**Background**

Canteens, farm kitchens and large families cook beans, stock and tough meat in batches that take hours in an open pot. We want a large stovetop pressure cooker with a removable lid for them, sold through kitchen shops. The cook may be in a hurry and will not read instructions twice.

**Goals**

- Cook at least 7 litres of food with the pot no more than two thirds full.
- Hold 50 to 80 kPa above atmosphere unattended, on a hob of up to 3 kW.
- If the pressure regulator blocks, a second, independent device keeps the pressure below 150 kPa at full heat. No part takes a lasting set when that device opens.
- The cook can see before each use that the steam passage is clear.
- The lid closes by hand, without tools, at no more than 7 N·m, and lifts straight off.
- The pot can be lifted by its two handles with bare hands, even when full to the brim.

**Constraints**

- Fits a cupboard space 500 mm long, 370 mm wide and 330 mm high.
- Weighs no more than 6 kg empty.
- Stands steadily on a flat glass hob and on gas pan supports, also under pressure.
- Withstands steam and food at up to 125 °C, salt, acid and washing by hand. The lid seal can be replaced at home.
- 30,000 a year, at a factory cost of about 35 euros.
- We are a cookware maker with presses, spinning and turning lathes, machining, welding, riveting and polishing. Nearby suppliers offer die casting, enamelling, plating, plastics and rubber moulding, cold heading, wire forming, glass lids and standard fasteners.

---

**What the steam asks for**

1. **Capacity.** Seven litres at two thirds full needs 10.5 litres to the brim. I choose about 12.1, which gives a batch of 8.

2. **Pressures.** I regulate at 60 kPa, inside the 50 to 80 band, and open the second device at 100 kPa. A 3 kW hob makes 3/2.2 = 1.4 g of steam a second, which each outlet must pass.

3. **Load on the lid.** I neck the pot from 330 mm to seal on a 262 mm circle. At 100 kPa the lid then lifts with π × 131² × 0.1 = 5.4 kN. A full-width lid would lift with 8.6 kN. With the force left in the gasket, the closure's design load is 6.6 kN.

**Holding the lid down**

4. **One screw and a crossbar.** Six wing-nut clamps would take 1.1 kN each, but they are six chances to forget one. Bayonet lugs would drag a squeezed seal round: 2 kN × 0.5 friction × 0.131 m = 131 N·m, far over 7. A lip seal would ease that, but the lugs add tools for both rims. A central screw squeezes the seal straight down, and the bar's ends hook under two ears on the pot.

5. **Swing and stroke.** Lid and bar turn in together. Seven turns of an M12 thread move the bar 12.25 mm. That clears the ears' 3.7 mm lips and the gasket's 1.5 mm with 7 mm to spare. Once tight, the bar sits behind the lips. The hooks stop about 10 mm outside the lid, so it lifts straight out. The thread is left-handed, so the knob tightens clockwise.

6. **Bar.** It is 318 mm long, an arched channel in 3.42 mm S355, 43 mm wide and 42 mm deep in the middle. Bending there is 3,300 × 159 = 525 N·m, or about 210 MPa. Near the ends the channel is only 11 mm deep and sees about 270 MPa, against a yield of 355. A solid flat bar would need 18 mm of thickness and weigh 1.9 kg against about 0.8, taking the cooker past 6 kg.

7. **Ears.** Each carries 3.3 kN in 4.76 mm stainless 304. The hook bends at 3,300 × 8.4 / (64 × 4.76²/6) = 115 MPa; 3 mm sheet, with a lever of 7.5, would reach about 260, past the yield of 205. The hook falls inward by 5°, so its load line passes through the upright at the rivets. Three 6 mm rivets share the load at 39 MPa in shear.

8. **Lid.** A flat 3.04 mm lid held at its middle sees, on a radial strip, about 6 × 630/3.04² = 410 MPa, twice the yield of 5052-H32 (193). I make it a 12.5° cone, which carries the load mostly in its own plane. A 104 mm disc, 6.35 mm thick, spreads the clamp's force.

9. **Keeping the bar off the valves.** Loose on the screw, the bar would swing into both valves. A bent guide, keyed on the stud's square neck, stands inside the channel with 0.6 mm of play a side.

10. **Closing effort.** 2 kN squeezes the gasket's rib by 1.5 mm. With friction of 0.12 in the greased thread and 0.08 on a PTFE-faced washer, the torque is 2,000 × (0.28 + 0.75 + 0.84) = 3.7 N·m. I estimate 6 with a dry thread. The socket nut is brass, to run on the stainless stud.

**Letting the steam out, twice**

11. **Regulator.** 77 g on a 4 mm seat gives 0.755 N / 12.6 mm² = 60 kPa. A 6 mm seat would need 173 g. Gravity needs no setting. With the weight off, the cook looks straight down the tube and through a hole in the strainer nut.

12. **Safety valve.** A one-shot plug is cheaper but leaves the kitchen without a cooker. I use a spring valve that closes again: 3.4 N on a 6.6 mm seal opens at 100 kPa. Its red cap stands 5.8 mm proud and can be lifted by hand to test it.

**Pot and handles on the hob**

13. **Pot.** Stainless would need a bonded base to spread the heat, and the cost aim rules that out. The pot is 3.42 mm aluminium 3003. Its base is hollow by 1.4 mm, about what I expect steam to bulge it.

14. **Handles.** Brim-full, the cooker weighs 17.3 kg, so each handle lifts 85 N. Phenolic keeps the grip cool. The two M4 screws sit 14 mm below the grip's middle, where lifting pulls each with about 100 N.

**Making 30,000 a year**

- Pot: drawn to a cup, necked and flared on a split mandrel with the mouth annealed between stages, then drilled. This asks for one gauge throughout and an ample radius, 30 mm, at the base.
- Lid, disc, ears and bar: blanked, pressed and pierced. The lid's gasket bead is rolled in afterwards, since a draw cannot form an undercut. Each ear and bar is then loaded once in a press to take its set, and only after that is the bar polished and chromed.
- Guide: progressive die, with bend radii of one thickness.
- Stud, weight pin and valve stem: cold headed, which wastes least metal. Threads, knurls and the stem's groove are rolled.
- Socket nut, vent tube, strainer nuts, weight, valve body and setting screw: turned from bar.
- Handles, knob and weight cap: compression-moulded phenolic with draft. Red cap: injection-moulded PPSU. Gasket: moulded silicone.
- Valve spring and weight clip: formed from stainless wire.
- Bought: rivets, M4 screws, washers, left-hand M12 nut, O-rings.

**Putting it together**

1. Rivet the ears to the pot and screw on the handles.
2. Push the stud with its O-ring up through the lid. Add disc, guide, washer and locked nut.
3. Fit the vent tube with its seal and strainer nut.
4. Build the safety valve, set it on a bench, lock it, press on the red cap and mount it.
5. Run on the greased socket nut. Add slide washer, thrust washer, bar, knob and screw.
6. Press in the gasket. With the knob run down, lay the cover on the pot, turn it in under the ears and tighten.
7. Screw the capped pin into the weight, spring in the clip and push the weight on.
8. Test for leaks and opening pressures.

**Check against the brief**

- 7 litres of food: met, 8.
- 50 to 80 kPa: 60 by calculation; holding it at 3 kW is to be tested.
- Below 150 kPa with the regulator blocked: I estimate 110 at 3 kW; to be tested.
- No lasting set: **missed**. The edge of the bar's centre hole reaches nearly 500 MPa elastically at 6.6 kN and yields once. I expect a set of some hundredths of a millimetre. In cooking, at 4.5 kN, it sees 500 × 4.5/6.6 = 341 MPa against 355, too close to call on an estimate; the strain there has to be measured. The ears' open edges are also near yield, at an estimated 180 to 220 MPa. While a full hob vents at 110 kPa the load rises by a further 0.5 kN. So I have every bar and ear loaded once in a press before assembly, beyond 6.6 + 0.5 = 7.1 kN on the bar and what a hard-turned knob adds, to take its set there. Before release that extra has to be measured and a full vent must leave no further set; until then the need stays missed. Lid, disc and pot have still to be worked out at 110 kPa, hot, and with the neck as soft as annealing leaves it. The pressing adds a step to three parts, and for the bar it comes before the chrome, which would crack at the hole.
- Clear passage visible: met, through the 4 mm seat and the 3 mm hole in line with it.
- Closing at 7 N·m or less: 3.7 greased, 6 dry by estimate; to be tested.
- Lid lifts straight off: met.
- Bare-handed lift: only the pull on the screws is worked out; the strength and temperature of the grip are to be tested.
- Size: met, 442 × 330 × 292 mm.
- Mass: met, 5.2 kg.
- Steady on the hob under pressure: to be tested at 60 kPa. With the regulator blocked, **missed** by estimate: at 110 kPa the base bulges 1.4 × 110/60 = 2.6 mm, past its 1.4 mm hollow, and the pot can rock. The base must be made hollower or stiffer.
- Heat, salt, acid and washing: to be tested. Salt and acid attack bare aluminium; if pot or lid pits, both need hard anodising.
- Seal replaced at home: met; it presses in by hand.
- 35 euros: not costed; this has to be done before release, with the lock included. Aluminium sheet, the pressed bar and the headed pins serve it.

Nothing locks the knob under pressure, so a cook in a hurry can loosen it and be scalded. Before release every cooker, whatever its market, needs a lock that holds the knob until the pressure has gone; it adds cost and has to be tested. This need is **missed**, and the model has no such lock. Still to be worked out are where a pin raised by the steam can come up to the knob beside the bar, through both lid and disc, since the disc reaches 12 mm beyond the knob; what that hole costs the disc in strength; how it catches the knob wherever the gasket lets it stop; the pressure at which it drops; and its strength against a hard-turned knob.

Nothing limits the tightening torque. This stays open: the load a strong hand adds must be measured, and the knob made to slip if bar or ears can't take it.

Trade-offs I accept:

- With the cover off, the knob can be screwed right off the stud.
- The socket nut has only 0.9 mm of wall at the foot of its square and needs three set-ups.
- The safety valve is our own, not a bought one.

design.py (build123d, millimetres) builds the pieces and their assembly, and ends with product, the parts list, where each made piece names the folder of its shop programs. Its other words: bodies: what moves as one, the first standing still; joins: how the copies of a body hold; joints: a tree, each at 0 in the pose drawn; after: joints that move first; holds_by: the pair that keeps a setting, or hand, or load; stops: copies that meet at the end of a range; couples: gears, screws, belts and cables; springs: their two ends; order: each copy with the way it comes from, and how far; show: about six seconds of the product at work; set: formed after fitting; comes_out: pulls right out; in_place: wound, tied or threaded where it sits; carries: the load of its use; yearly: how many are made in a year; spec: the ratings, loads, sizes and flows of such a product; turn: leaves its place by turning.

FILE: design.py
"""Aluminium crossbar pressure cooker: 12 litres, 60 kPa."""
from math import asin, atan, copysign, cos, degrees, hypot, radians, sin, tan

from build123d import *


DRAFT = 1.5

# Pot; its wall and those of lid, disc and bar are stock gauges
POT_R, POT_T = 165, 3.42
RIM = 174  # height of the sealing rim
BASE_R, BASE_FILLET, BELLY_Z, BELLY_FILLET = 143, 30, 78, 110  # taper to the hob face
SHOULDER_Z, SHOULDER_FILLET, SHOULDER_SLOPE = RIM - 33, 32, 25  # height and slope
DISH, DISH_R, DISH_FILLET = 1.4, (35, 105), 600  # the base is hollow by as much as the steam bulges it
NECK_R, NECK_FILLET, RIM_R, RIM_FILLET = 125.5, 6, 134, 4  # neck and flared rim

# Lid, gasket and centre disc; heights from the rim
LID_R, LID_T, LID_FILLET, SKIRT = 139, 3.04, 3, 6
GROOVE_R, GROOVE_Z, GROOVE_SLOPE = 129.7, 8, 60  # inside of the bead
DOME_Z, DOME_FLAT, DOME_R, DOME_SLOPE = 23, 15, 100, 12.5  # underside of the dome, a cone that carries the clamp's load
LAND_R, LAND_SLOPE = 10.5, 35  # level seat of the vent tube, half raised and half sunk
CATCH_Z, CATCH_DEPTH = (4.2, 0.6), 1.8  # the skirt is rolled in under the gasket, and flares again to find the rim
GASKET_H, GASKET_BACK, GASKET_TIGHT = 9.5, 5.4, 0.6
SEAL_R, RIB_ROOT, RIB_TIP = 131, 3.6, 1.8  # the sealing rib, which 2 kN squeeze by 1.5 mm
DISC_R, DISC_T, DISC_EDGE = 52, 6.35, 3
DISC_TOP = DOME_Z + LID_T + DISC_T

# Ear
EAR_T, EAR_FILLET, EAR_CORNER = 4.76, 4.8, 6
EAR_Z, EAR_FOOT = RIM + 43, RIM - 75  # underside of the hook over the bar's tip, and lower end
HOOK_SLOPE = 5  # the hook falls inward, so that the line of its load runs through the rivets and the upright only pulls
LIP_Y, LIP_SLOPE = 22, 25  # the open end is turned down, and keeps the tightened bar in
EAR_HOOK_X, EAR_STOP_Y, EAR_OPEN_Y = 149, 34.5, 30  # the hook's edge, closed end and open end
EAR_WING_Y, EAR_STEM_Y = 40, 29  # the upright's edges
EAR_RUN_OUT = (EAR_Z - 14, EAR_Z - 40, EAR_FOOT + 25)  # the closed end tapers into the upright without a notch
RIVET_D, RIVET_HOLE, RIVET_GRIP = 6, 6.2, 8.3
RIVET_Z, RIVET_ANGLES = RIM - 62, (-6, 0, 6)

# Handle
HANDLE_Z, HANDLE_T, HANDLE_EDGE = RIM - 20, 11, 4  # heights
HANDLE_IN, HANDLE_OUT, HANDLE_Y, HANDLE_BOW, HANDLE_CORNER, HANDLE_TAPER = 160, 221, 45.5, 100, 28, 2
SLOT_X, SLOT_W, SLOT_L, SLOT_CORNER = 195, 24, 58, 11
ROOT_X, ROOT_Y, ROOT_DROP = 180, 24, 24  # boss under the grip
SCREW_Y, SCREW_DROP, SCREW_SEAT = 14, 14, 174.5  # two ISO 7045 M4 screws, sunk out of the fingers' way

# Stud
STUD_D, PITCH, STUD_L, STUD_POINT = 12, 1.75, 52, 1.3  # M12, left hand: the knob tightens clockwise
STUD_HEAD_D, STUD_HEAD_H, STUD_NECK, STUD_CORNER = 27, 5, 10.5, 2
STUD_RING, STUD_CORD = 18, 2  # O-ring 18 x 2, squeezed by a quarter
WASHER_BORE, WASHER_D, WASHER_T = 13, 24, 2.5  # ISO 7089 M12
NUT_AF, NUT_H = 18, 10.8  # ISO 4032 M12
TURNS = 7
STROKE = PITCH * TURNS

# Crossbar; heights from the rim
BAR_X, BAR_W, BAR_T, BAR_FILLET = 159, 43, 3.42, 2.8
BAR_TOP, BAR_DEPTH, BAR_END_DEPTH = 91, 42, 17
BAR_KNEE, BAR_ARCH, BAR_LAND, BAR_KICK = 78, 185, 144, 6  # the arch, and its bend into the end lands
BAR_HOLE, BAR_TIP_SLOPE = 16.2, 8  # steeper than the hooks: the tips bear, close to the uprights

# Bar guide
GUIDE_T, GUIDE_W, GUIDE_X, GUIDE_H, GUIDE_CORNER = 1.52, 35, 32, 34, 4
NUT_Z = DISC_TOP + GUIDE_T + WASHER_T

# Socket nut
THRUST_BORE, THRUST_D, THRUST_T = 17, 30, 3  # ISO 7089 M16, which spreads the load in the bar
SLIDE_BORE, SLIDE_T = 16, 1.5  # ISO 6525 thrust washer 16 x 30; its PTFE face runs dry on the flange
BARREL_D, FLANGE_D, FLANGE_H, POST_D, SQUARE, SQUARE_L = 20, 26, 4, 15.8, 12, 17
SOCKET_TAP, SOCKET_CORE, SOCKET_DRILL, POST_TAP = 30.5, 10.2, 33.2, 9  # M12 from below, past the stud's tip with the knob run down; M4 from above
SOCKET_Z = NUT_Z + NUT_H + STROKE
BARREL_L = BAR_TOP - BAR_T - THRUST_T - SLIDE_T - SOCKET_Z
KNOB_Z = BAR_TOP + 1
SOCKET_L = KNOB_Z + SQUARE_L - SOCKET_Z
LEAD_IN = 0.2

# Knob
KNOB_R, SCALLOP_IN, SCALLOP_R, LOBE_FILLET, KNOB_FACE_R = 40, 35, 22, 10, 24
KNOB_H, KNOB_SKIRT, KNOB_CROWN, KNOB_EDGE, KNOB_WALL, HUB_R = 26, 7, 6, 2.5, 6, 14  # heights and hollow
KNOB_SEAT = KNOB_H - 3.4  # for the head of an ISO 7045 M4 screw
ARROW_R, ARROW_W, ARROW_ANGLES, ARROW_DEPTH = 18, 3.5, (182, 205, 285), 1

# Shank, seal and nut of both valves
SHANK_D, SHANK_L, SHANK_PLAIN, LID_HOLE = 12, 17.5, 4.5, 12.2  # M12 x 1
SHANK_CORD, GLAND = 1.5, 2.05  # the nut's cone squeezes an O-ring 12 x 1.5 by a fifth, between lid and plain shank
VENT_NUT_AF, VENT_NUT_H, VENT_NUT_TAP, VENT_NUT_BORE = 19, 22, 16, 20
STRAINER_D, STRAINER_Z, STRAINER_ANGLES, SIGHT_D = 2.5, 18, (30, 90, 150), 3

# Regulator: 77 g on a seat of 4 mm hold 60 kPa
VENT_X, VENT_Y = 15.5, -78
COLLAR_AF, COLLAR_H, TUBE_D, TUBE_TOP, TUBE_BORE, SEAT_D, SEAT_L = 17, 4, 10, 17, 6, 4, 4
WAIST_D, WAIST_Z, RAMP = 9, (8.6, 10), 15  # the clip climbs on and off the tube's head over ramps of this angle
WEIGHT_D, WEIGHT_TOP_D, WEIGHT_H, WEIGHT_BAND = 27, 18.5, 23.5, 6.5
STEAM_D, STEAM_Z = 6, 14.3  # six times the open seat, so that no pressure builds up under the weight
WEIGHT_Z, WEIGHT_BORE, WEIGHT_DEPTH, WEIGHT_LIFT = 5.5, 10.3, 15.5, 1.8
CLIP_WIRE, CLIP_R, CLIP_ARC = 0.7, 5.2, 300
CLIP_Z, CLIP_GROOVE_D, CLIP_GROOVE_W = 4, 11.6, 0.9  # room for the clip to spring over the tube's head
PIN_D, PIN_BLANK, PIN_PLAIN, PIN_TIP_D, PIN_CONE = 6, 5.35, 1.5, 1.5, 30  # M6, with thread lock
PIN_THREAD = WEIGHT_DEPTH - WEIGHT_H - 1
PIN_RELIEF_D, PIN_RELIEF = 6.5, 2  # in the weight, for the end of that thread
PIN_COLLAR_D, PIN_HEAD_D, PIN_HEAD_H, PIN_UP = 8, 10, 2.5, 6
CAP_D, CAP_FOOT_D, CAP_H, CAP_RIM = 17, 13, 10, 4

# Safety valve, square to the dome: 3.4 N on a seal of 6.6 mm open at 100 kPa
VALVE_Y, VALVE_D, VALVE_H, RED_D = 87, 15, 18, 11
VALVE_AF, VALVE_FLATS = 13, 6  # spanner flats at the foot
CUP_D, CUP_Z, CONE_D, THROAT_D = 10, 2, 8, 6
PORT_D, PORT_Z, VALVE_LIFT = 4, 4.3, 2.5
SPRING_D, SPRING_WIRE, SPRING_COILS, SPRING_L, SPRING_FREE = 7.2, 0.6, 7, 10.5, 16.5
SETTER_D, SETTER_H, SETTER_TAP, SETTER_DRILL = 12, 6, 8, 10  # the setting screw, M12 x 1
SETTER_BORE, POCKET_D, POCKET_H, SETTER_SLOT = 4.3, 7.5, 3, (1.6, 1.2)
STEM_D, STEM_TOP_D, STEM_HEAD_D, STEM_HEAD_H, NOSE_D, NOSE_L = 5.5, 4, 8, 1.5, 5, 2.4
STEM_RING, STEM_CORD, RING_Z = 4, 1.5, CUP_Z - 0.4  # O-ring 4 x 1.5
RED_Z, RED_H, RED_NECK_D, RED_NECK, RED_GRIP, RED_TIGHT = VALVE_H + 0.2, 5.6, 7.5, 2, 4, 0.05  # it stands proud, to be lifted by hand
STEM_GROOVE = STEM_CORD + 0.1
STEM_HEAD_Z = RING_Z + STEM_CORD / 2
SPRING_Z = STEM_HEAD_Z + STEM_HEAD_H
SETTER_Z = SPRING_Z + SPRING_L - POCKET_H

UP = (Align.CENTER, Align.CENTER, Align.MIN)
DOWN = (Align.CENTER, Align.CENTER, Align.MAX)


def outline(rows):
    """A face through the corners (u, v) or (u, v, radius)."""
    with BuildSketch() as face:
        with BuildLine():
            FilletPolyline([row[:2] for row in rows], radius=[(*row, 0)[2] for row in rows], close=True)
        make_face()
    return face.sketch


def shifted(rows, by):
    """The other skin of a sheet: the same run of corners, moved to its left."""
    points = [Vector(*row[:2]) for row in rows]
    ways = [(b - a).normalized() for a, b in zip(points, points[1:])]
    skin = []
    for row, point, a, b in zip(rows, points, ways[:1] + ways, ways + ways[-1:]):
        point += Vector(-a.Y - b.Y, a.X + b.X) * (by / (1 + a.dot(b)))
        skin.append((point.X, point.Y, *(r - by * copysign(1, a.cross(b).Z) for r in row[2:])))
    return skin


def turned(rows):
    """A solid of revolution from its half section (r, z)."""
    with BuildPart() as solid:
        with BuildSketch(Plane.XZ):
            add(outline(rows))
        revolve(axis=Axis.Z)
    return solid.part


def hexagon_chamfer(across, z, way):
    """The cone of 30 degrees that takes a hexagon's corners off."""
    return [(0.48 * across, z), (0.6 * across, z + way * 0.12 * across * tan(radians(30)))]


def hexagon(across, low, high):
    with BuildPart() as solid:
        with BuildSketch(Plane.XY.offset(low)):
            RegularPolygon(across / 2, 6, major_radius=False)
        extrude(amount=high - low)
        add(turned([(0, low), *hexagon_chamfer(across, low, 1), *hexagon_chamfer(across, high, -1)[::-1], (0, high)]), mode=Mode.INTERSECT)
    return solid.part


def dome(r):
    """Height of the lid's top over the rim."""
    return DOME_Z + LID_T / cos(radians(DOME_SLOPE)) - (r - DOME_KNEE) * DOME_FALL


NECK_Z = SHOULDER_Z + (POT_R - NECK_R) * tan(radians(SHOULDER_SLOPE))
POT_SKIN = [(0, DISH), (DISH_R[0], DISH, DISH_FILLET), (DISH_R[1], 0, DISH_FILLET), (BASE_R, 0, BASE_FILLET), (POT_R, BELLY_Z, BELLY_FILLET),
            (POT_R, SHOULDER_Z, SHOULDER_FILLET), (NECK_R, NECK_Z, NECK_FILLET), (NECK_R, RIM - POT_T, RIM_FILLET), (RIM_R, RIM - POT_T)]
DOME_KNEE = DOME_FLAT + DOME_R * tan(radians(DOME_SLOPE / 2))
DOME_FALL, GROOVE_RISE = tan(radians(DOME_SLOPE)), tan(radians(GROOVE_SLOPE))
TROUGH_R = (DOME_Z - GROOVE_Z + DOME_KNEE * DOME_FALL + GROOVE_R * GROOVE_RISE) / (DOME_FALL + GROOVE_RISE)
LID_BORE = LID_R - LID_T
LID_TOP = [(0, DOME_Z), (DOME_KNEE, DOME_Z, DOME_R), (TROUGH_R, DOME_Z - (TROUGH_R - DOME_KNEE) * DOME_FALL, LID_FILLET + LID_T),
           (GROOVE_R, GROOVE_Z, LID_FILLET), (LID_BORE, GROOVE_Z, LID_FILLET)]
LID_SKIRT = [(LID_BORE, CATCH_Z[0], LID_FILLET), (LID_BORE - CATCH_DEPTH, CATCH_Z[1], LID_FILLET + LID_T), (LID_BORE, -SKIRT)]
LAND_Z = dome(hypot(VENT_X, VENT_Y))
VALVE_SEAT = Location((0, VALVE_Y, dome(VALVE_Y)), (-DOME_SLOPE, 0, 0))
HOOK = Pos(BAR_X, 0, EAR_Z) * Rot(0, -HOOK_SLOPE, 0) * Pos(-BAR_X, 0, -EAR_Z)
PIN_TIP = TUBE_TOP - WEIGHT_Z - WEIGHT_H - (SEAT_D - PIN_TIP_D) / 2 / tan(radians(PIN_CONE))
SWING_IN = degrees(asin(EAR_STOP_Y / hypot(BAR_X, BAR_W / 2)) - atan(BAR_W / 2 / BAR_X))
SWING_OUT = -30


def radial(angle, r, z):
    """A place on the pot's wall, z outward."""
    return Rot(0, 0, angle) * Location((r, 0, z), (0, 90, 0))


def make_pot():
    with BuildPart() as pot:
        add(turned(POT_SKIN + shifted(POT_SKIN, POT_T)[::-1]))
        with Locations(*[radial(side + angle, POT_R, RIVET_Z) for side in (0, 180) for angle in RIVET_ANGLES]):
            Hole(RIVET_HOLE / 2, 2 * POT_T)
    return pot.part


def lid_form(by, skirt=LID_SKIRT):
    """All that lies under the lid's underside, grown by a thickness."""
    skin = shifted(LID_TOP + skirt, by)

    def land(grown, way):
        r = LAND_R + grown * tan(radians(LAND_SLOPE / 2))
        return turned([(0, 0), (r, 0, 2 + grown), (r + 6 / tan(radians(LAND_SLOPE)), 6 * way), (0, 6 * way)])

    with BuildPart() as form:
        add(turned(skin + [(0, skin[-1][1])]))
        with Locations((VENT_X, VENT_Y, LAND_Z - LID_T + by)):
            add(land(by, -1))
            add(land(LID_T - by, 1), mode=Mode.SUBTRACT)
    return form.part


def stud_hole():
    return RectangleRounded(LID_HOLE, LID_HOLE, STUD_CORNER, mode=Mode.PRIVATE)


def make_lid(skirt=LID_SKIRT):
    with BuildPart() as lid:
        add(lid_form(LID_T, skirt))
        add(lid_form(0, skirt), mode=Mode.SUBTRACT)
        with BuildSketch():
            add(stud_hole())
        extrude(amount=DISC_TOP, mode=Mode.SUBTRACT)
        with Locations(Pos(VENT_X, VENT_Y, LAND_Z), VALVE_SEAT):
            Hole(LID_HOLE / 2, 2 * LID_T)
    return lid.part


def make_gasket():
    """Drawn free: it is larger than the skirt, so that it springs out behind the rolled bead, and the rim presses 1.5 mm into its rib."""
    back, low, (high, deep) = GROOVE_Z - GASKET_BACK, GROOVE_Z - GASKET_H, CATCH_Z
    inner, heel = GROOVE_R - (GASKET_BACK - 1) / GROOVE_RISE, LID_BORE - CATCH_DEPTH * (high - back) / (high - deep)
    section = [(GROOVE_R, GROOVE_Z, LID_FILLET), (inner, back + 1), (inner, back, 0.5),
               (SEAL_R - RIB_ROOT / 2, back, 1), (SEAL_R - RIB_TIP / 2, low, 0.9), (SEAL_R + RIB_TIP / 2, low, 0.9), (SEAL_R + RIB_ROOT / 2, back, 1),
               (heel, back, 0.5), LID_SKIRT[0], LID_TOP[-1]]
    return turned([(r + GASKET_TIGHT, *rest) for r, *rest in section])


def disc_form(by):
    """All that lies under the disc, which follows the dome."""
    return turned(shifted([*LID_TOP[:2], LID_TOP[2][:2]], LID_T + by) + [(TROUGH_R, 0), (0, 0)])


def make_disc():
    with BuildPart() as disc:
        with BuildSketch():
            Circle(DISC_R)
            add(stud_hole(), mode=Mode.SUBTRACT)
        extrude(amount=DISC_TOP + 1)
        add(disc_form(DISC_T), mode=Mode.INTERSECT)
        add(disc_form(0), mode=Mode.SUBTRACT)
        fillet(disc.edges().group_by(SortBy.LENGTH)[-1].sort_by(Axis.Z)[-1], DISC_EDGE)
    return disc.part


def make_guide():
    """Keyed on the stud's neck. Its arms stand in the bar's channel, so that the bar rises and falls, but turns only with the lid."""
    inside = [(-GUIDE_X, GUIDE_H), (-GUIDE_X, GUIDE_T, GUIDE_T), (GUIDE_X, GUIDE_T, GUIDE_T), (GUIDE_X, GUIDE_H)]
    with BuildPart() as guide:
        with BuildSketch(Plane.XZ):
            add(outline(inside + shifted(inside, -GUIDE_T)[::-1]))
        extrude(amount=GUIDE_W / 2, both=True)
        fillet(guide.edges().filter_by(Axis.X).group_by(Axis.Z)[-1], GUIDE_CORNER)
        with BuildSketch():
            add(stud_hole())
        extrude(amount=GUIDE_T, mode=Mode.SUBTRACT)
    return guide.part


def ear_form(by):
    """All that lies on the pot's side of the ear's inner skin, grown by a thickness."""
    low, far = EAR_FOOT - 20, EAR_WING_Y + 15
    hook = shifted([(EAR_STOP_Y, low), (EAR_STOP_Y, EAR_Z, EAR_CORNER), (-LIP_Y, EAR_Z, EAR_CORNER), (-far, EAR_Z - (far - LIP_Y) * tan(radians(LIP_SLOPE)))], -by)
    with BuildPart() as form:
        with BuildSketch(Plane(HOOK * Plane.YZ.offset(EAR_HOOK_X - 30).location)):
            add(outline(hook + [(hook[-1][0], low)]))
        extrude(amount=POT_R)
        Cylinder(POT_R + by, 2 * EAR_Z, align=UP, mode=Mode.INTERSECT)
        wall = max(form.faces().filter_by(GeomType.CYLINDER), key=lambda face: face.area)
        fillet([e for e in wall.edges() if e.center().Z > EAR_FOOT and e.center().Y > -far], EAR_FILLET + by)
    return form.part


def make_ear():
    """A hook that is closed at one end, where it stops the bar, and has a lip at the other."""
    top, wide, (full, half, gone) = EAR_Z + EAR_T + 1, EAR_WING_Y, EAR_RUN_OUT
    with BuildPart() as ear:
        add(ear_form(EAR_T))
        add(ear_form(0), mode=Mode.SUBTRACT)
        with BuildSketch(Plane(HOOK * Plane.YZ.location)):
            add(outline([(-EAR_STEM_Y, EAR_FOOT, 8), (EAR_STEM_Y, EAR_FOOT, 8), (EAR_STEM_Y, gone, 40), (wide, half), (wide, top), (-EAR_OPEN_Y, top),
                         (-EAR_OPEN_Y, EAR_Z - 8, 8), (-wide, RIM + 12, 40), (-wide, HANDLE_Z - HANDLE_T, 40), (-EAR_STEM_Y, gone, 40)]))
        extrude(amount=2 * POT_R, mode=Mode.INTERSECT)
        with BuildSketch(Plane(HOOK * Pos(0, 0, full))):
            add(outline([(0, wide), (0, -EAR_OPEN_Y - 0.5), (EAR_HOOK_X + 4, -EAR_OPEN_Y - 0.5), (EAR_HOOK_X, 5 - EAR_OPEN_Y, 6), (EAR_HOOK_X, wide)]))
        extrude(amount=top - full, mode=Mode.SUBTRACT)
        with BuildSketch(Plane(HOOK * Plane.XZ.location)):
            add(outline([(EAR_HOOK_X, full), (0, full), (0, gone), (EAR_HOOK_X + 3, gone), (EAR_HOOK_X + 4.5, half, 60)]))
        extrude(amount=-wide, mode=Mode.SUBTRACT)
        with Locations(*[radial(angle, POT_R, RIVET_Z) for angle in RIVET_ANGLES]):
            Hole(RIVET_HOLE / 2, 2 * EAR_T)
        with Locations(*[Location((POT_R, y, HANDLE_Z - SCREW_DROP), (0, 90, 0)) for y in (-SCREW_Y, SCREW_Y)]):
            Hole(4 / 2, 2 * EAR_T)  # M4
    return ear.part


def handle_seat():
    """The room of pot and ear, against which the handle is seated."""
    low, high = -EAR_WING_Y - 0.3, EAR_STOP_Y + EAR_T
    with BuildPart() as seat:
        with BuildSketch():
            Polygon((HANDLE_IN - 10, low - 0.7), (ROOT_X, low), (ROOT_X, high), (HANDLE_IN - 10, high + 0.7), align=None)
            Circle(POT_R + EAR_T, mode=Mode.INTERSECT)
            Circle(HANDLE_IN)
        extrude(amount=2 * ROOT_DROP, both=True)
    return seat.part


def handle_screws():
    return [Location((SCREW_SEAT, y, -SCREW_DROP), (0, 90, 0)) for y in (-SCREW_Y, SCREW_Y)]


def handle_form():
    """The loop, and the boss under it."""
    with BuildPart() as handle:
        with BuildSketch() as plan:
            with Locations((HANDLE_OUT - HANDLE_BOW, 0)):
                Circle(HANDLE_BOW)
            side = [(x, HANDLE_Y - (x - HANDLE_IN) * tan(radians(HANDLE_TAPER))) for x in (HANDLE_IN - 20, HANDLE_OUT + 1)]
            Polygon(*[(x, -y) for x, y in side], *side[::-1], align=None, mode=Mode.INTERSECT)
            fillet(plan.vertices().group_by(Axis.X)[1], HANDLE_CORNER)
            with Locations((SLOT_X, 0)):
                RectangleRounded(SLOT_W, SLOT_L, SLOT_CORNER, mode=Mode.SUBTRACT)
        extrude(amount=HANDLE_T / 2, both=True, taper=DRAFT)
        flats = handle.faces().filter_by(Plane.XY).edges()
        fillet([e for e in flats if e.center().X > HANDLE_IN - 15], HANDLE_EDGE)
        with BuildSketch():
            add(outline([(HANDLE_IN - 10, -ROOT_Y), (ROOT_X, -ROOT_Y, 4), (ROOT_X, ROOT_Y, 4), (HANDLE_IN - 10, ROOT_Y)]))
        extrude(amount=-ROOT_DROP, taper=DRAFT)
        fillet(handle.faces().sort_by(Axis.Z)[0].edges().sort_by(Axis.X)[1:], 2)
    return handle.part


def make_handle():
    """Origin on the pot's axis, in the middle of the grip."""
    with BuildPart() as handle:
        add(handle_form())
        add(handle_seat(), mode=Mode.SUBTRACT)
        with Locations(*handle_screws()):
            Hole(4.5 / 2, 15)
            Cylinder(9 / 2, ROOT_X - SCREW_SEAT + 1, align=UP, mode=Mode.SUBTRACT)
    return handle.part

def stud_section():
    r, head, inner, depth = STUD_D / 2, STUD_HEAD_D / 2, STUD_RING / 2, 0.75 * STUD_CORD
    outer, blank = inner + 1.35 * STUD_CORD, r - 0.65 * PITCH / 2
    return [(0, -STUD_HEAD_H), (head, -STUD_HEAD_H, 3), (head, 0), (outer, 0), (outer, -depth), (inner, -depth), (inner, 0),
            (blank, 0), (blank, STUD_NECK + PITCH), (r, STUD_NECK + PITCH), (r, STUD_L - STUD_POINT), (r - STUD_POINT, STUD_L), (0, STUD_L)]

def make_stud():
    """Its head seals under the lid, and its square neck keeps it from turning."""
    with BuildPart() as stud:
        add(turned(stud_section()))
        with BuildSketch():
            RectangleRounded(STUD_D, STUD_D, STUD_CORNER)
        extrude(amount=STUD_NECK)
    return stud.part


def bar_form(by, depth=BAR_DEPTH + 35):
    """All that lies inside the channel, grown by a thickness."""
    end = BAR_X + 10
    land, tip = (EAR_Z - RIM - BAR_TOP + (x - BAR_X) * tan(radians(BAR_TIP_SLOPE)) for x in (BAR_LAND, end))
    arch = [(-end, tip), (-BAR_LAND, land, BAR_KICK), (-BAR_KNEE, 0, BAR_ARCH), (BAR_KNEE, 0, BAR_ARCH), (BAR_LAND, land, BAR_KICK), (end, tip)]
    with BuildPart() as form:
        with BuildSketch(Plane.XZ):
            add(outline(shifted(arch, by - BAR_T) + [(end, -depth), (-end, -depth)]))
        extrude(amount=BAR_W / 2 - BAR_T + by, both=True)
        sides = form.faces().filter_by(Plane.XZ).edges()
        fillet([e for e in sides if abs(e.center().X) < end - 1 and e.center().Z > 1 - depth], BAR_FILLET + by)
    return form.part


def make_crossbar():
    """An arched channel whose ends turn up under the hooks; origin on top."""
    low = EAR_Z - RIM - BAR_TOP - BAR_END_DEPTH
    with BuildPart() as bar:
        with BuildSketch(Plane.XZ) as side:
            with BuildLine():
                ThreePointArc((-BAR_X, low), (0, -BAR_DEPTH), (BAR_X, low))
                Polyline((BAR_X, low), (BAR_X, 1), (-BAR_X, 1), (-BAR_X, low))
            make_face()
            fillet(side.vertices().group_by(Axis.Y)[0], 5)
        extrude(amount=BAR_W, both=True)
        add(bar_form(BAR_T), mode=Mode.INTERSECT)
        add(bar_form(0), mode=Mode.SUBTRACT)
        Hole(BAR_HOLE / 2, 2 * BAR_T)
    return bar.part


def socket_section():
    barrel, flange, post = BARREL_D / 2, FLANGE_D / 2, POST_D / 2
    return [(0, 0), (barrel - 0.5, 0), (barrel, 0.5), (barrel, BARREL_L - FLANGE_H - flange + barrel), (flange, BARREL_L - FLANGE_H), (flange, BARREL_L),
            (post, BARREL_L, 0.4), (post, SOCKET_L - 0.5), (post - 0.5, SOCKET_L), (0, SOCKET_L)]


def make_socket_nut():
    core = SOCKET_CORE / 2
    with BuildPart() as nut:
        add(turned(socket_section()))
        add(turned([(0, 0), (STUD_D / 2 + LEAD_IN, 0), (STUD_D / 2, LEAD_IN), (STUD_D / 2, SOCKET_TAP), (core, SOCKET_TAP), (core, SOCKET_DRILL), (0, SOCKET_DRILL + core * tan(radians(20)))]), mode=Mode.SUBTRACT)
        with BuildSketch(Plane.XY.offset(SOCKET_L)):
            Circle(POST_D)
            Rectangle(SQUARE, SQUARE, mode=Mode.SUBTRACT)
        extrude(amount=-SQUARE_L - 0.3, mode=Mode.SUBTRACT)
        with Locations((0, 0, SOCKET_L)):
            CounterSinkHole(4 / 2, 4 / 2 + LEAD_IN, POST_TAP, 90)  # M4
            Hole(3.3 / 2, SOCKET_L - SOCKET_DRILL)
    return nut.part


def make_knob():
    """Four lobes round a flat face; origin at the foot of the hub."""
    crown, core = KNOB_H - 0.6, SCALLOP_IN - 5
    tip, neck, tail = (radians(a) for a in ARROW_ANGLES)
    with BuildPart() as knob:
        with BuildSketch(Plane.XY.offset(KNOB_SKIRT)) as plan:
            Circle(KNOB_R)
            with PolarLocations(SCALLOP_IN + SCALLOP_R, 4, 45):
                Circle(SCALLOP_R, mode=Mode.SUBTRACT)
            fillet([v for v in plan.vertices() if min(abs(v.X), abs(v.Y)) > 1], LOBE_FILLET)
        extrude(amount=KNOB_H)
        draft(knob.faces().filter_by(GeomType.CYLINDER), Plane.XY.offset(KNOB_SKIRT + KNOB_EDGE), DRAFT)
        with BuildSketch(Plane.XZ):
            with BuildLine():
                Polyline((KNOB_R + 2, crown - KNOB_CROWN), (KNOB_R + 2, 0), (0, 0), (0, crown), (KNOB_FACE_R, crown))
                TangentArc((KNOB_FACE_R, crown), (KNOB_R + 2, crown - KNOB_CROWN), tangent=(1, 0))
            make_face()
        revolve(axis=Axis.Z, mode=Mode.INTERSECT)
        fillet(knob.edges().filter_by(GeomType.BSPLINE), KNOB_EDGE)
        fillet(knob.faces().sort_by(Axis.Z)[0].edges(), KNOB_EDGE)
        add(turned([(0, 0), (KNOB_FACE_R + 0.6, 0), (KNOB_FACE_R + 0.6, KNOB_H - 1.2), (KNOB_FACE_R, KNOB_H), (0, KNOB_H)]))
        add(turned([(HUB_R, 0), (core + 1, 0), (core, KNOB_H - KNOB_WALL - 1, 5), (HUB_R + 1, KNOB_H - KNOB_WALL - 1, 3)]), mode=Mode.SUBTRACT)
        with BuildSketch():
            RectangleRounded(SQUARE + 0.5, SQUARE + 0.5, 1)
        extrude(amount=SQUARE_L, taper=0.55, mode=Mode.SUBTRACT)
        add(turned([(0, SQUARE_L), (2.25, SQUARE_L), (2.35, KNOB_SEAT), (4.2, KNOB_SEAT), (4.3, KNOB_H), (0, KNOB_H)]), mode=Mode.SUBTRACT)  # for the M4 screw
        with BuildSketch(Plane.XY.offset(KNOB_H)):  # the arrow shows the way to tighten
            with BuildLine():
                CenterArc((0, 0), ARROW_R, degrees(neck) - 1, degrees(tail - neck))
            trace(line_width=ARROW_W)
            Polygon(*[(r * cos(a), r * sin(a)) for r, a in ((ARROW_R - 1, tip), (ARROW_R + 4, neck), (ARROW_R - 4.5, neck))], align=None)
        extrude(amount=-ARROW_DEPTH, mode=Mode.SUBTRACT)
    return knob.part


def shank():
    """Half section of the M12 x 1 shank, from its tip up."""
    return [(SHANK_D / 2 - 0.8, -SHANK_L), (SHANK_D / 2, 0.8 - SHANK_L), (SHANK_D / 2, 0)]


def tube_section():
    r, waist, (low, high) = TUBE_D / 2, WAIST_D / 2, WAIST_Z
    ramp = (r - waist) / tan(radians(RAMP))
    return [(r, 0), (r, low - r + waist), (waist, low), (waist, high), (r, high + ramp), (r, TUBE_TOP - ramp), (waist, TUBE_TOP)]


def make_vent_tube():
    """Origin on the lid. The clip of the weight rides in the waist."""
    throat = TUBE_TOP - SEAT_L
    with BuildPart() as tube:
        add(turned([(0, -SHANK_L), *shank(), *tube_section(), (0, TUBE_TOP)]))
        add(hexagon(COLLAR_AF, 0, COLLAR_H))
        add(turned([(0, -SHANK_L), (TUBE_BORE / 2, -SHANK_L), (TUBE_BORE / 2, throat), (0, throat + TUBE_BORE / 2 * tan(radians(20)))]), mode=Mode.SUBTRACT)
        Hole(SEAT_D / 2)
    return tube.part


def make_vent_nut():
    """A cap nut with six strainer holes, and a seventh to look, rod and drain through; origin in its mouth, which seats on the lid."""
    with BuildPart() as nut:
        add(hexagon(VENT_NUT_AF, -VENT_NUT_H, 0))
        CounterSinkHole(SHANK_D / 2, SHANK_D / 2 + GLAND, VENT_NUT_TAP, 90)
        Hole((SHANK_D - 1) / 2, VENT_NUT_BORE)
        Hole(SIGHT_D / 2)
        with Locations(*[radial(angle, 0, -STRAINER_Z) for angle in STRAINER_ANGLES]):
            Hole(STRAINER_D / 2, VENT_NUT_AF)
    return nut.part


def weight_section():
    return [(0, 0), (WEIGHT_D / 2, 0, 1), (WEIGHT_D / 2, WEIGHT_BAND, 3), (WEIGHT_TOP_D / 2, WEIGHT_H, 0.8), (0, WEIGHT_H)]


def steam_holes():
    """Square to the cone, z outward."""
    slope = (WEIGHT_D - WEIGHT_TOP_D) / 2 / (WEIGHT_H - WEIGHT_BAND)
    return [radial(angle, WEIGHT_D / 2 - slope * (STEAM_Z - WEIGHT_BAND), STEAM_Z) * Rot(0, -degrees(atan(slope)), 0) for angle in (90, 270)]


def make_weight():
    with BuildPart() as weight:
        add(turned(weight_section()))
        Hole(PIN_D / 2)  # M6
        Hole(WEIGHT_BORE / 2, WEIGHT_DEPTH)
        with Locations((0, 0, WEIGHT_H)):
            Hole(PIN_RELIEF_D / 2, PIN_RELIEF)
        with Locations((0, 0, CLIP_Z)):
            Cylinder(CLIP_GROOVE_D / 2, CLIP_GROOVE_W, mode=Mode.SUBTRACT)
        with Locations(*steam_holes()):
            Hole(STEAM_D / 2, WEIGHT_D / 3)
    return weight.part


def pin_section():
    r, blank, collar, head = PIN_D / 2, PIN_BLANK / 2, PIN_COLLAR_D / 2, PIN_HEAD_D / 2
    cone = PIN_TIP + (blank - PIN_TIP_D / 2) / tan(radians(PIN_CONE))
    return [(0, PIN_TIP), (PIN_TIP_D / 2, PIN_TIP), (blank, cone), (blank, PIN_THREAD), (r, PIN_THREAD), (r, -PIN_PLAIN), (blank, -PIN_PLAIN),
            (blank, 0), (collar, 0), (collar, PIN_UP - PIN_HEAD_H), (head, PIN_UP - PIN_HEAD_H), (head, PIN_UP, 0.4), (0, PIN_UP)]


def make_weight_pin():
    """Origin under its collar, which is screwed down on the weight. Its cone closes the seat; its knurled head anchors the cap."""
    return turned(pin_section())


def cap_form():
    return turned([(0, 0), (CAP_FOOT_D / 2, 0), (CAP_D / 2, CAP_H - CAP_RIM), (CAP_D / 2 - CAP_RIM * tan(radians(DRAFT)), CAP_H, 1.2), (0, CAP_H)])


def make_weight_cap():
    with BuildPart() as cap:
        add(cap_form())
        add(make_weight_pin(), mode=Mode.SUBTRACT)
    return cap.part


def make_clip():
    with BuildPart() as clip:
        with BuildSketch(Plane.XZ):
            with Locations((CLIP_R, 0)):
                Circle(CLIP_WIRE / 2)
        revolve(axis=Axis.Z, revolution_arc=CLIP_ARC)
    return clip.part


def valve_section():
    return [(0, -SHANK_L), *shank(), (VALVE_D / 2, 0), (VALVE_D / 2, VALVE_H, 0.8), (0, VALVE_H)]


def valve_bore():
    """Cup, conical seat and inlet."""
    return [(CUP_D / 2, VALVE_H - SETTER_DRILL), (CUP_D / 2, CUP_Z), (CONE_D / 2, CUP_Z), (THROAT_D / 2, CUP_Z - (CONE_D - THROAT_D) / 2), (THROAT_D / 2, -SHANK_L)]


def make_valve_body():
    """Origin on the lid. Only a plain bore lies on the food's side of the seat; the flats hold it while the nut is tightened."""
    with BuildPart() as body:
        add(turned(valve_section()))
        add(turned([(0, VALVE_H - SETTER_DRILL), *valve_bore(), (0, -SHANK_L)]), mode=Mode.SUBTRACT)
        with Locations((0, 0, VALVE_H)):
            Hole(SETTER_D / 2, SETTER_TAP)  # M12 x 1
            Hole((SETTER_D - 1) / 2, SETTER_DRILL)
        with BuildSketch():
            Circle(VALVE_D)
            Rectangle(VALVE_AF, 2 * VALVE_D, mode=Mode.SUBTRACT)
        extrude(amount=VALVE_FLATS, mode=Mode.SUBTRACT)
        with Locations(radial(90, 0, PORT_Z)):
            Hole(PORT_D / 2, VALVE_D)
    return body.part


def setter_section():
    r = SETTER_D / 2
    return [(0, 0), (r - 0.7, 0), (r, 0.7), (r, SETTER_H - 0.7), (r - 0.7, SETTER_H), (0, SETTER_H)]


def make_setting_screw():
    """Its pocket seats the spring and its bore guides the stem. It is set on a test bench with a forked driver, and locked."""
    with BuildPart() as screw:
        add(turned(setter_section()))
        Hole(SETTER_BORE / 2)
        Hole(POCKET_D / 2, POCKET_H)
        with Locations((0, 0, SETTER_H)):
            Box(SETTER_D, *SETTER_SLOT, align=DOWN, mode=Mode.SUBTRACT)
    return screw.part


def stem_section():
    nose, head, r, top = NOSE_D / 2, STEM_HEAD_D / 2, STEM_D / 2, STEM_TOP_D / 2
    low, stop, end = STEM_HEAD_Z - NOSE_L, SPRING_Z + SPRING_L - VALVE_LIFT, RED_Z + RED_GRIP
    return [(0, low), (nose - 0.3, low), (nose, low + 0.3), (nose, STEM_HEAD_Z), (head, STEM_HEAD_Z), (head, SPRING_Z), (r, SPRING_Z),
            (r, stop), (top, stop), (top, end - 0.5), (top - 0.3, end), (0, end)]


def make_valve_stem():
    """The spring stands on its collar, centred by its shank, whose shoulder limits the lift. The top is knurled for the cap."""
    with BuildPart() as stem:
        add(turned(stem_section()))
        with BuildSketch(Plane.XY.offset(STEM_HEAD_Z)):
            Circle(NOSE_D)
            Circle(STEM_RING / 2, mode=Mode.SUBTRACT)
        extrude(amount=-STEM_GROOVE, mode=Mode.SUBTRACT)
    return stem.part


def make_red_cap():
    """A button with a lip for the fingertips."""
    bore, neck, r, lean = (STEM_TOP_D - RED_TIGHT) / 2, RED_NECK_D / 2, RED_D / 2, tan(radians(DRAFT))
    return turned([(0, RED_GRIP), (bore, RED_GRIP, 0.4), (bore, 0), (neck - RED_NECK * lean, 0), (neck, RED_NECK, 0.6), (r, RED_NECK),
                   (r - (RED_H - RED_NECK) * lean, RED_H, 1.2), (0, RED_H)])


def make_ring(bore, outside, thickness):
    """A washer, or a coil spring at its fitted length."""
    with BuildPart() as ring:
        Cylinder(outside / 2, thickness, align=UP)
        Hole(bore / 2)
    return ring.part


def make_valve_spring():
    return make_ring(SPRING_D - 2 * SPRING_WIRE, SPRING_D, SPRING_L)


def make_o_ring(bore, cord):
    return Torus((bore + cord) / 2, cord / 2)


def make_stud_nut():
    with BuildPart() as nut:
        add(hexagon(NUT_AF, 0, NUT_H))
        Hole(STUD_D / 2)
    return nut.part


def make_rivet():
    r, h = 0.875 * RIVET_D, 0.6 * RIVET_D
    with BuildPart() as rivet:
        with BuildSketch(Plane.XZ):
            with BuildLine():
                TangentArc((0, h), (r, 0), tangent=(1, 0))
                Polyline((r, 0), (RIVET_D / 2, 0), (RIVET_D / 2, -RIVET_GRIP), (r, -RIVET_GRIP))
                TangentArc((0, -RIVET_GRIP - h), (r, -RIVET_GRIP), tangent=(1, 0))
                Line((0, h), (0, -RIVET_GRIP - h))
            make_face()
        revolve(axis=Axis.Z)
    return rivet.part


def make_screw(d, length, head_d, head_h):
    """ISO 7045 pan head with a cross recess."""
    with BuildPart() as screw:
        add(turned([(0, -length), (0.38 * d, -length), (d / 2, 0.12 * d - length), (d / 2, 0), (head_d / 2, 0), (head_d / 2, head_h, 0.55 * head_h), (0, head_h)]))
        with BuildSketch(Plane.XY.offset(head_h)):
            for turn in (45, 135):
                Rectangle(1.1 * d, 0.25 * d, rotation=turn)
        extrude(amount=-0.6 * head_h, mode=Mode.SUBTRACT)
    return screw.part


LID = Pos(0, 0, RIM)
VENT = LID * Pos(VENT_X, VENT_Y, LAND_Z)
WEIGHT = VENT * Pos(0, 0, WEIGHT_Z)
VALVE = LID * VALVE_SEAT
NUTS = [VENT * Pos(0, 0, -LID_T), VALVE * Pos(0, 0, -LID_T - (0.45 * VENT_NUT_AF) ** 2 / 2 / VALVE_Y * sin(radians(DOME_SLOPE)))]  # the second seats in the dome's hollow
SIDES = [Rot(0, 0, 0), Rot(0, 0, 180)]
RIVETS = [side * radial(angle, POT_R + EAR_T, RIVET_Z) for side in SIDES for angle in RIVET_ANGLES]

if __name__ == "__main__":
    ear, handle, rivet, screw = make_ear(), make_handle(), make_rivet(), make_screw(4, 10, 8, 3.1)
    vent_nut, shank_ring = make_vent_nut(), make_o_ring(SHANK_D, SHANK_CORD)
    assembly = Compound(children=[
        Location() * make_pot(),  # Pot-1
        *[side * ear for side in SIDES],  # Ear
        *[place * rivet for place in RIVETS],  # Rivet
        *[side * Pos(0, 0, HANDLE_Z) * handle for side in SIDES],  # Handle
        *[side * Pos(0, 0, HANDLE_Z) * place * screw for side in SIDES for place in handle_screws()],  # Handle screw, thread lock
        LID * make_lid(),  # Lid-1
        LID * make_gasket(),  # Gasket-1
        LID * make_disc(),  # Centre disc-1
        LID * Pos(0, 0, DOME_Z) * make_stud(),  # Stud-1
        LID * Pos(0, 0, DOME_Z - 0.375 * STUD_CORD) * make_o_ring(STUD_RING, STUD_CORD),  # Stud O-ring-1
        LID * Pos(0, 0, DISC_TOP) * make_guide(),  # Bar guide-1
        LID * Pos(0, 0, NUT_Z - WASHER_T) * make_ring(WASHER_BORE, WASHER_D, WASHER_T),  # Stud washer-1
        LID * Pos(0, 0, NUT_Z) * make_stud_nut(),  # Stud nut, thread lock-1
        LID * Pos(0, 0, SOCKET_Z) * make_socket_nut(),  # Socket nut-1
        LID * Pos(0, 0, SOCKET_Z + BARREL_L) * make_ring(SLIDE_BORE, THRUST_D, SLIDE_T),  # Slide washer-1
        LID * Pos(0, 0, SOCKET_Z + BARREL_L + SLIDE_T) * make_ring(THRUST_BORE, THRUST_D, THRUST_T),  # Thrust washer-1
        LID * Pos(0, 0, BAR_TOP) * make_crossbar(),  # Crossbar-1
        LID * Pos(0, 0, KNOB_Z) * make_knob(),  # Knob-1
        LID * Pos(0, 0, KNOB_Z + KNOB_SEAT) * make_screw(4, 12, 8, 3.1),  # Knob screw, thread lock-1
        VENT * make_vent_tube(),  # Vent tube-1
        *[place * Pos(0, 0, -LID_T - 0.4 * SHANK_CORD) * shank_ring for place in (VENT, VALVE)],  # Shank O-ring
        *[place * vent_nut for place in NUTS],  # Vent nut
        WEIGHT * make_weight(),  # Weight-1
        WEIGHT * Pos(0, 0, WEIGHT_H) * make_weight_pin(),  # Weight pin-1
        WEIGHT * Pos(0, 0, WEIGHT_H) * make_weight_cap(),  # Weight cap-1
        WEIGHT * Pos(0, 0, CLIP_Z) * make_clip(),  # Weight clip-1
        VALVE * make_valve_body(),  # Valve body-1
        VALVE * make_valve_stem(),  # Valve stem-1
        VALVE * Pos(0, 0, RING_Z) * make_o_ring(STEM_RING, STEM_CORD),  # Valve O-ring-1
        VALVE * Pos(0, 0, RED_Z) * make_red_cap(),  # Red cap-1
        VALVE * Pos(0, 0, SPRING_Z) * make_valve_spring(),  # Valve spring-1
        VALVE * Pos(0, 0, SETTER_Z) * make_setting_screw(),  # Setting screw, thread lock-1
    ])


def at(place, x=0, y=0, z=0):
    return list((place * Pos(x, y, z)).position)


def made(folder, material, finish, **more):
    return {"folder": folder, "material": material, "finish": finish, **more}


def bought(name, material="stainless steel 304", finish="stainless steel"):
    return {"bought": name, "material": material, "finish": finish}


def thread(male, d, pitch, start, end):
    return {"male": male, "d": d, "pitch": pitch, "from": [0, 0, start], "to": [0, 0, end]}


def put(way, travel, *copies):
    return {"put": list(copies), "from": way, "travel": travel}


ABOVE, BELOW = [0, 0, 1], [0, 0, -1]
VALVE_UP = list(Plane(VALVE).z_dir)
VALVE_DOWN = list(-Plane(VALVE).z_dir)
SHANK_THREAD = [thread(True, SHANK_D, 1, -SHANK_PLAIN, -SHANK_L)]
OPEN = 360 * TURNS
BAR, FULL_LIFT = 0.6, 1.4  # working pressure; the safety valve opens at 1 bar, passes a full hob's steam at 1.1, and meets its stop at the second
SEATING, CLAMP_LOAD = 2000, 6600  # N on the gasket when closed; N on the clamp at relief, from the steam and what is left on the gasket

product = {
    "name": "Crossbar pressure cooker, 12 litres",
    "yearly": 30000,
    "pieces": {
        "Pot": made("pot", "aluminium 3003-H14", "polished aluminium"),
        "Ear": made("ear", "stainless steel 304", "polished stainless steel"),
        "Handle": made("handle", "bakelite", "black plastic"),
        "Lid": made("lid", "aluminium 5052-H32", "polished aluminium"),
        "Gasket": made("gasket", "silicone", "light grey rubber"),

        "Centre disc": made("centre_disc", "aluminium 5052-H32", "polished aluminium"),
        "Stud": made("stud", "stainless steel 304", "stainless steel", threads=[thread(True, STUD_D, PITCH, STUD_NECK + PITCH, STUD_L)]),
        "Bar guide": made("bar_guide", "stainless steel 304", "stainless steel"),
        "Socket nut": made("socket_nut", "brass C360", "brass", threads=[thread(False, STUD_D, PITCH, 0, SOCKET_TAP)]),
        "Crossbar": made("crossbar", "structural steel S355", "chrome"),
        "Knob": made("knob", "bakelite", "black plastic"),

        "Vent tube": made("vent_tube", "stainless steel 303", "stainless steel", threads=SHANK_THREAD),
        "Vent nut": made("vent_nut", "aluminium 6061-T6", "aluminium", threads=[thread(False, SHANK_D, 1, -GLAND, -VENT_NUT_TAP)]),
        "Weight": made("weight", "stainless steel 303", "polished stainless steel", threads=[thread(False, PIN_D, 1, WEIGHT_DEPTH, WEIGHT_H - PIN_RELIEF)]),
        "Weight pin": made("weight_pin", "stainless steel 304", "stainless steel", threads=[thread(True, PIN_D, 1, -PIN_PLAIN, PIN_THREAD)]),
        "Weight cap": made("weight_cap", "bakelite", "black plastic"),
        "Weight clip": made("weight_clip", "stainless spring steel 301", "stainless steel", flexible=True),
        "Valve body": made("valve_body", "stainless steel 303", "stainless steel", threads=[*SHANK_THREAD, thread(False, SETTER_D, 1, VALVE_H, VALVE_H - SETTER_TAP)]),
        "Setting screw, thread lock": made("setting_screw", "stainless steel 303", "stainless steel", threads=[thread(True, SETTER_D, 1, SETTER_H, 0)]),
        "Valve stem": made("valve_stem", "stainless steel 304", "stainless steel"),
        "Valve spring": made("valve_spring", "stainless steel 304", "stainless steel"),
        "Red cap": made("red_cap", "PPSU", "#d8232a plastic"),
        "Rivet": {**bought(f"RIVET {RIVET_D}x{RIVET_GRIP} aluminium", "aluminium 5052-H32", "aluminium"), "set": True},
        "Handle screw, thread lock": bought("ISO7045 M4x10"),
        "Knob screw, thread lock": bought("ISO7045 M4x12"),
        "Stud washer": bought("ISO7089 M12"),
        "Stud nut, thread lock": {**bought("hexagon nut M12 left hand, A2, to ISO 4032"), "threads": [thread(False, STUD_D, PITCH, 0, NUT_H)]},
        "Slide washer": bought("thrust washer 16 x 30 x 1.5, bronze with a PTFE face, ISO 6525", "phosphor bronze", "bronze"),
        "Thrust washer": bought("ISO7089 M16"),
        "Stud O-ring": bought(f"ORING {STUD_RING}x{STUD_CORD} silicone", "silicone", "red silicone"),
        "Shank O-ring": bought(f"ORING {SHANK_D}x{SHANK_CORD} silicone", "silicone", "red silicone"),
        "Valve O-ring": bought(f"ORING {STEM_RING}x{STEM_CORD} silicone", "silicone", "red silicone"),
    },
    "bodies": {
        "pot": ["Pot-1"],
        "lid": ["Lid-1", "Gasket-1", "Centre disc-1", "Stud-1", "Stud O-ring-1", "Bar guide-1", "Stud washer-1", "Stud nut, thread lock-1", "Vent tube-1",
                "Valve body-1", "Shank O-ring-1", "Shank O-ring-2", "Vent nut-1", "Vent nut-2", "Valve spring-1", "Setting screw, thread lock-1"],
        "bar": ["Crossbar-1", "Thrust washer-1", "Slide washer-1"],
        "knob": ["Socket nut-1", "Knob-1", "Knob screw, thread lock-1"],
        "weight": ["Weight-1", "Weight pin-1", "Weight cap-1", "Weight clip-1"],
        "stem": ["Valve stem-1", "Valve O-ring-1", "Red cap-1"],
    },
    "joins": [["Gasket-1", "Lid-1", "snap"], ["Weight cap-1", "Weight pin-1", "overmould"],
              ["Weight clip-1", "Weight-1", "snap"], ["Red cap-1", "Valve stem-1", "press"]],
    "joints": [
        # lid and bar turn as one on the rim, under the hooks and out again
        {"name": "lid", "type": "turn-slide", "on": "pot", "moves": "lid", "at": at(LID), "axis": ABOVE, "range": {"slide": [0, 90], "turn": [SWING_OUT, SWING_IN]},
         "comes_out": True, "holds_by": "hand", "after": {"knob": OPEN, "lid.turn": SWING_OUT}},
        {"name": "bar", "type": "slide", "on": "lid", "moves": "bar", "at": at(LID, z=BAR_TOP), "axis": ABOVE, "range": [-STROKE, 0]},
        # 0 is hand-tight, with the bar against the hooks: 3.7 N m greased, 6 N m dry; the gasket gives under half a turn more to a strong hand
        {"name": "knob", "type": "hinge", "on": "bar", "moves": "knob", "at": at(LID, z=BAR_TOP), "axis": ABOVE, "range": [0, OPEN]},
        # the weight is also free to spin, and a hand pulls it off past its clip
        {"name": "weight", "type": "slide", "on": "lid", "moves": "weight", "at": at(WEIGHT), "axis": ABOVE, "range": [0, WEIGHT_LIFT], "holds_by": "load"},
        {"name": "relief", "type": "slide", "on": "lid", "moves": "stem", "at": at(VALVE), "axis": VALVE_UP, "range": [0, VALVE_LIFT], "holds_by": "load"},
    ],
    "couples": [{"follows": "bar", "drive": "knob", "ratio": -PITCH / 360, "left": True, "between": ["Stud-1", "Socket nut-1"]}],
    "stops": [
        {"joint": "knob", "at": OPEN, "between": ["Socket nut-1", "Stud nut, thread lock-1"]},
        {"joint": "knob", "at": 0, "between": ["Crossbar-1", "Ear-1"]},
        {"joint": "lid.turn", "at": SWING_IN, "between": ["Crossbar-1", "Ear-1"]},
        {"joint": "weight", "at": 0, "between": ["Weight pin-1", "Vent tube-1"]},
        {"joint": "weight", "at": WEIGHT_LIFT, "between": ["Weight clip-1", "Vent tube-1"]},
        {"joint": "relief", "at": 0, "between": ["Valve O-ring-1", "Valve body-1"]},
        {"joint": "relief", "at": VALVE_LIFT, "between": ["Valve stem-1", "Setting screw, thread lock-1"]},
    ],
    "springs": [{"copy": "Valve spring-1", "from": ["lid", at(VALVE, z=SPRING_Z + SPRING_L)], "to": ["stem", at(VALVE, z=SPRING_Z)]}],
    "order": [  # the weight's cap is moulded onto the pin at its step, not pushed on
        put(ABOVE, 10, "Pot-1"),
        put([1, 0, 0], 30, "Ear-1"), put([-1, 0, 0], 30, "Ear-2"),
        *[put(list(Plane(place).z_dir), 20, f"Rivet-{k + 1}") for k, place in enumerate(RIVETS)],
        put([1, 0, 0], 30, "Handle-1"), put([-1, 0, 0], 30, "Handle-2"),
        put([1, 0, 0], 60, "Handle screw, thread lock-1", "Handle screw, thread lock-2"), put([-1, 0, 0], 60, "Handle screw, thread lock-3", "Handle screw, thread lock-4"),
        {"group": "cover", "steps": [
            put(ABOVE, 10, "Lid-1"),
            {"group": "stud", "steps": [put(ABOVE, 10, "Stud-1"), put(ABOVE, 60, "Stud O-ring-1")]},
            put(BELOW, 70, "@stud"), put(ABOVE, 55, "Centre disc-1"), put(ABOVE, 50, "Bar guide-1"), put(ABOVE, 50, "Stud washer-1"), put(ABOVE, 50, "Stud nut, thread lock-1"),
            put(ABOVE, 35, "Vent tube-1"), put(BELOW, 30, "Shank O-ring-1"), put(BELOW, 30, "Vent nut-1"),
            {"group": "valve", "steps": [
                put(VALVE_UP, 10, "Valve body-1"),
                {"group": "stem", "steps": [put(VALVE_UP, 10, "Valve stem-1"), put(VALVE_DOWN, 10, "Valve O-ring-1")]},
                put(VALVE_UP, 25, "@stem"), put(VALVE_UP, 25, "Valve spring-1"), put(VALVE_UP, 20, "Setting screw, thread lock-1"), put(VALVE_UP, 10, "Red cap-1")]},
            put(VALVE_UP, 35, "@valve"), put(VALVE_DOWN, 30, "Shank O-ring-2"), put(VALVE_DOWN, 30, "Vent nut-2"),
            put(ABOVE, 30, "Socket nut-1"), put(ABOVE, 30, "Slide washer-1"), put(ABOVE, 30, "Thrust washer-1"),
            put(ABOVE, 90, "Crossbar-1"), put(ABOVE, 30, "Knob-1"), put(ABOVE, 30, "Knob screw, thread lock-1"),
            put(BELOW, 30, "Gasket-1")]},
        # the cover is laid on and turned in with the knob run down, which is then tightened
        {**put(ABOVE, 90, "@cover"), "turn": {"at": at(LID), "axis": ABOVE, "angle": SWING_OUT}},
        {"group": "regulator", "steps": [
            put(ABOVE, 10, "Weight-1"),
            {"group": "needle", "steps": [put(ABOVE, 10, "Weight pin-1"), put(ABOVE, 15, "Weight cap-1")]},
            put(ABOVE, 25, "@needle"), {"put": ["Weight clip-1"], "in_place": "opened"}]},
        put(ABOVE, 40, "@regulator"),
    ],
    "show": [
        {"move": {"knob": OPEN}, "seconds": 1.2}, {"move": {"lid.turn": SWING_OUT}, "seconds": 0.5}, {"move": {"lid.slide": 90}, "seconds": 0.8},
        {"move": {"lid.slide": 0}, "seconds": 0.8}, {"move": {"lid.turn": 0}, "seconds": 0.5}, {"move": {"knob": 0}, "seconds": 1.2},
        {"move": {"weight": WEIGHT_LIFT}, "seconds": 0.3}, {"move": {"weight": 0}, "seconds": 0.3},
        {"move": {"relief": VALVE_LIFT}, "seconds": 0.3}, {"move": {"relief": 0}, "seconds": 0.3},
    ],
    "carries": [{"on": ["Pot-1"], "newtons": 120}],
    "spec": {
        "size": [2 * HANDLE_OUT, 2 * POT_R, None], "grams": 5200, "celsius": [0, 125],
        "loads": [{"in": "Pot-1", "bar": BAR}, {"in": "Lid-1", "bar": BAR},
                  {"on": "Crossbar-1", "newtons": CLAMP_LOAD, "way": ABOVE, "at": at(LID, z=BAR_TOP - BAR_T)},
                  {"on": "Centre disc-1", "newtons": CLAMP_LOAD, "way": BELOW, "at": at(LID, z=DISC_TOP)},
                  *[{"on": f"Ear-{k + 1}", "newtons": CLAMP_LOAD / 2, "way": list(Plane(side * HOOK).z_dir), "at": at(side * HOOK, x=BAR_X, z=EAR_Z)}
                    for k, side in enumerate(SIDES)],
                  {"joint": "knob", "newton_metres": 6},
                  *[{"on": f"Handle-{k + 1}", "newtons": 85, "way": ABOVE, "at": at(side, x=HANDLE_OUT - 7, z=HANDLE_Z)} for k, side in enumerate(SIDES)]],
        "work": [{"drive": "knob", "by": "hand", "out": "bar", "travel": STROKE, "newtons": SEATING}],
        "flows": [{"of": "steam", "bar": BAR, "in": at(VENT, z=-SHANK_L + 1), "out": at(VENT, y=WEIGHT_BORE / 2 - 1, z=TUBE_TOP + 2), "open": {"weight": WEIGHT_LIFT}, "shut": {"weight": 0}, "bore": 3},
                  {"of": "steam", "bar": FULL_LIFT, "in": at(VALVE, z=-SHANK_L + 1), "out": at(VALVE, y=VALVE_D / 2 - 0.7, z=PORT_Z), "open": {"relief": VALVE_LIFT}, "shut": {"relief": 0}, "bore": 3}],
    },
}
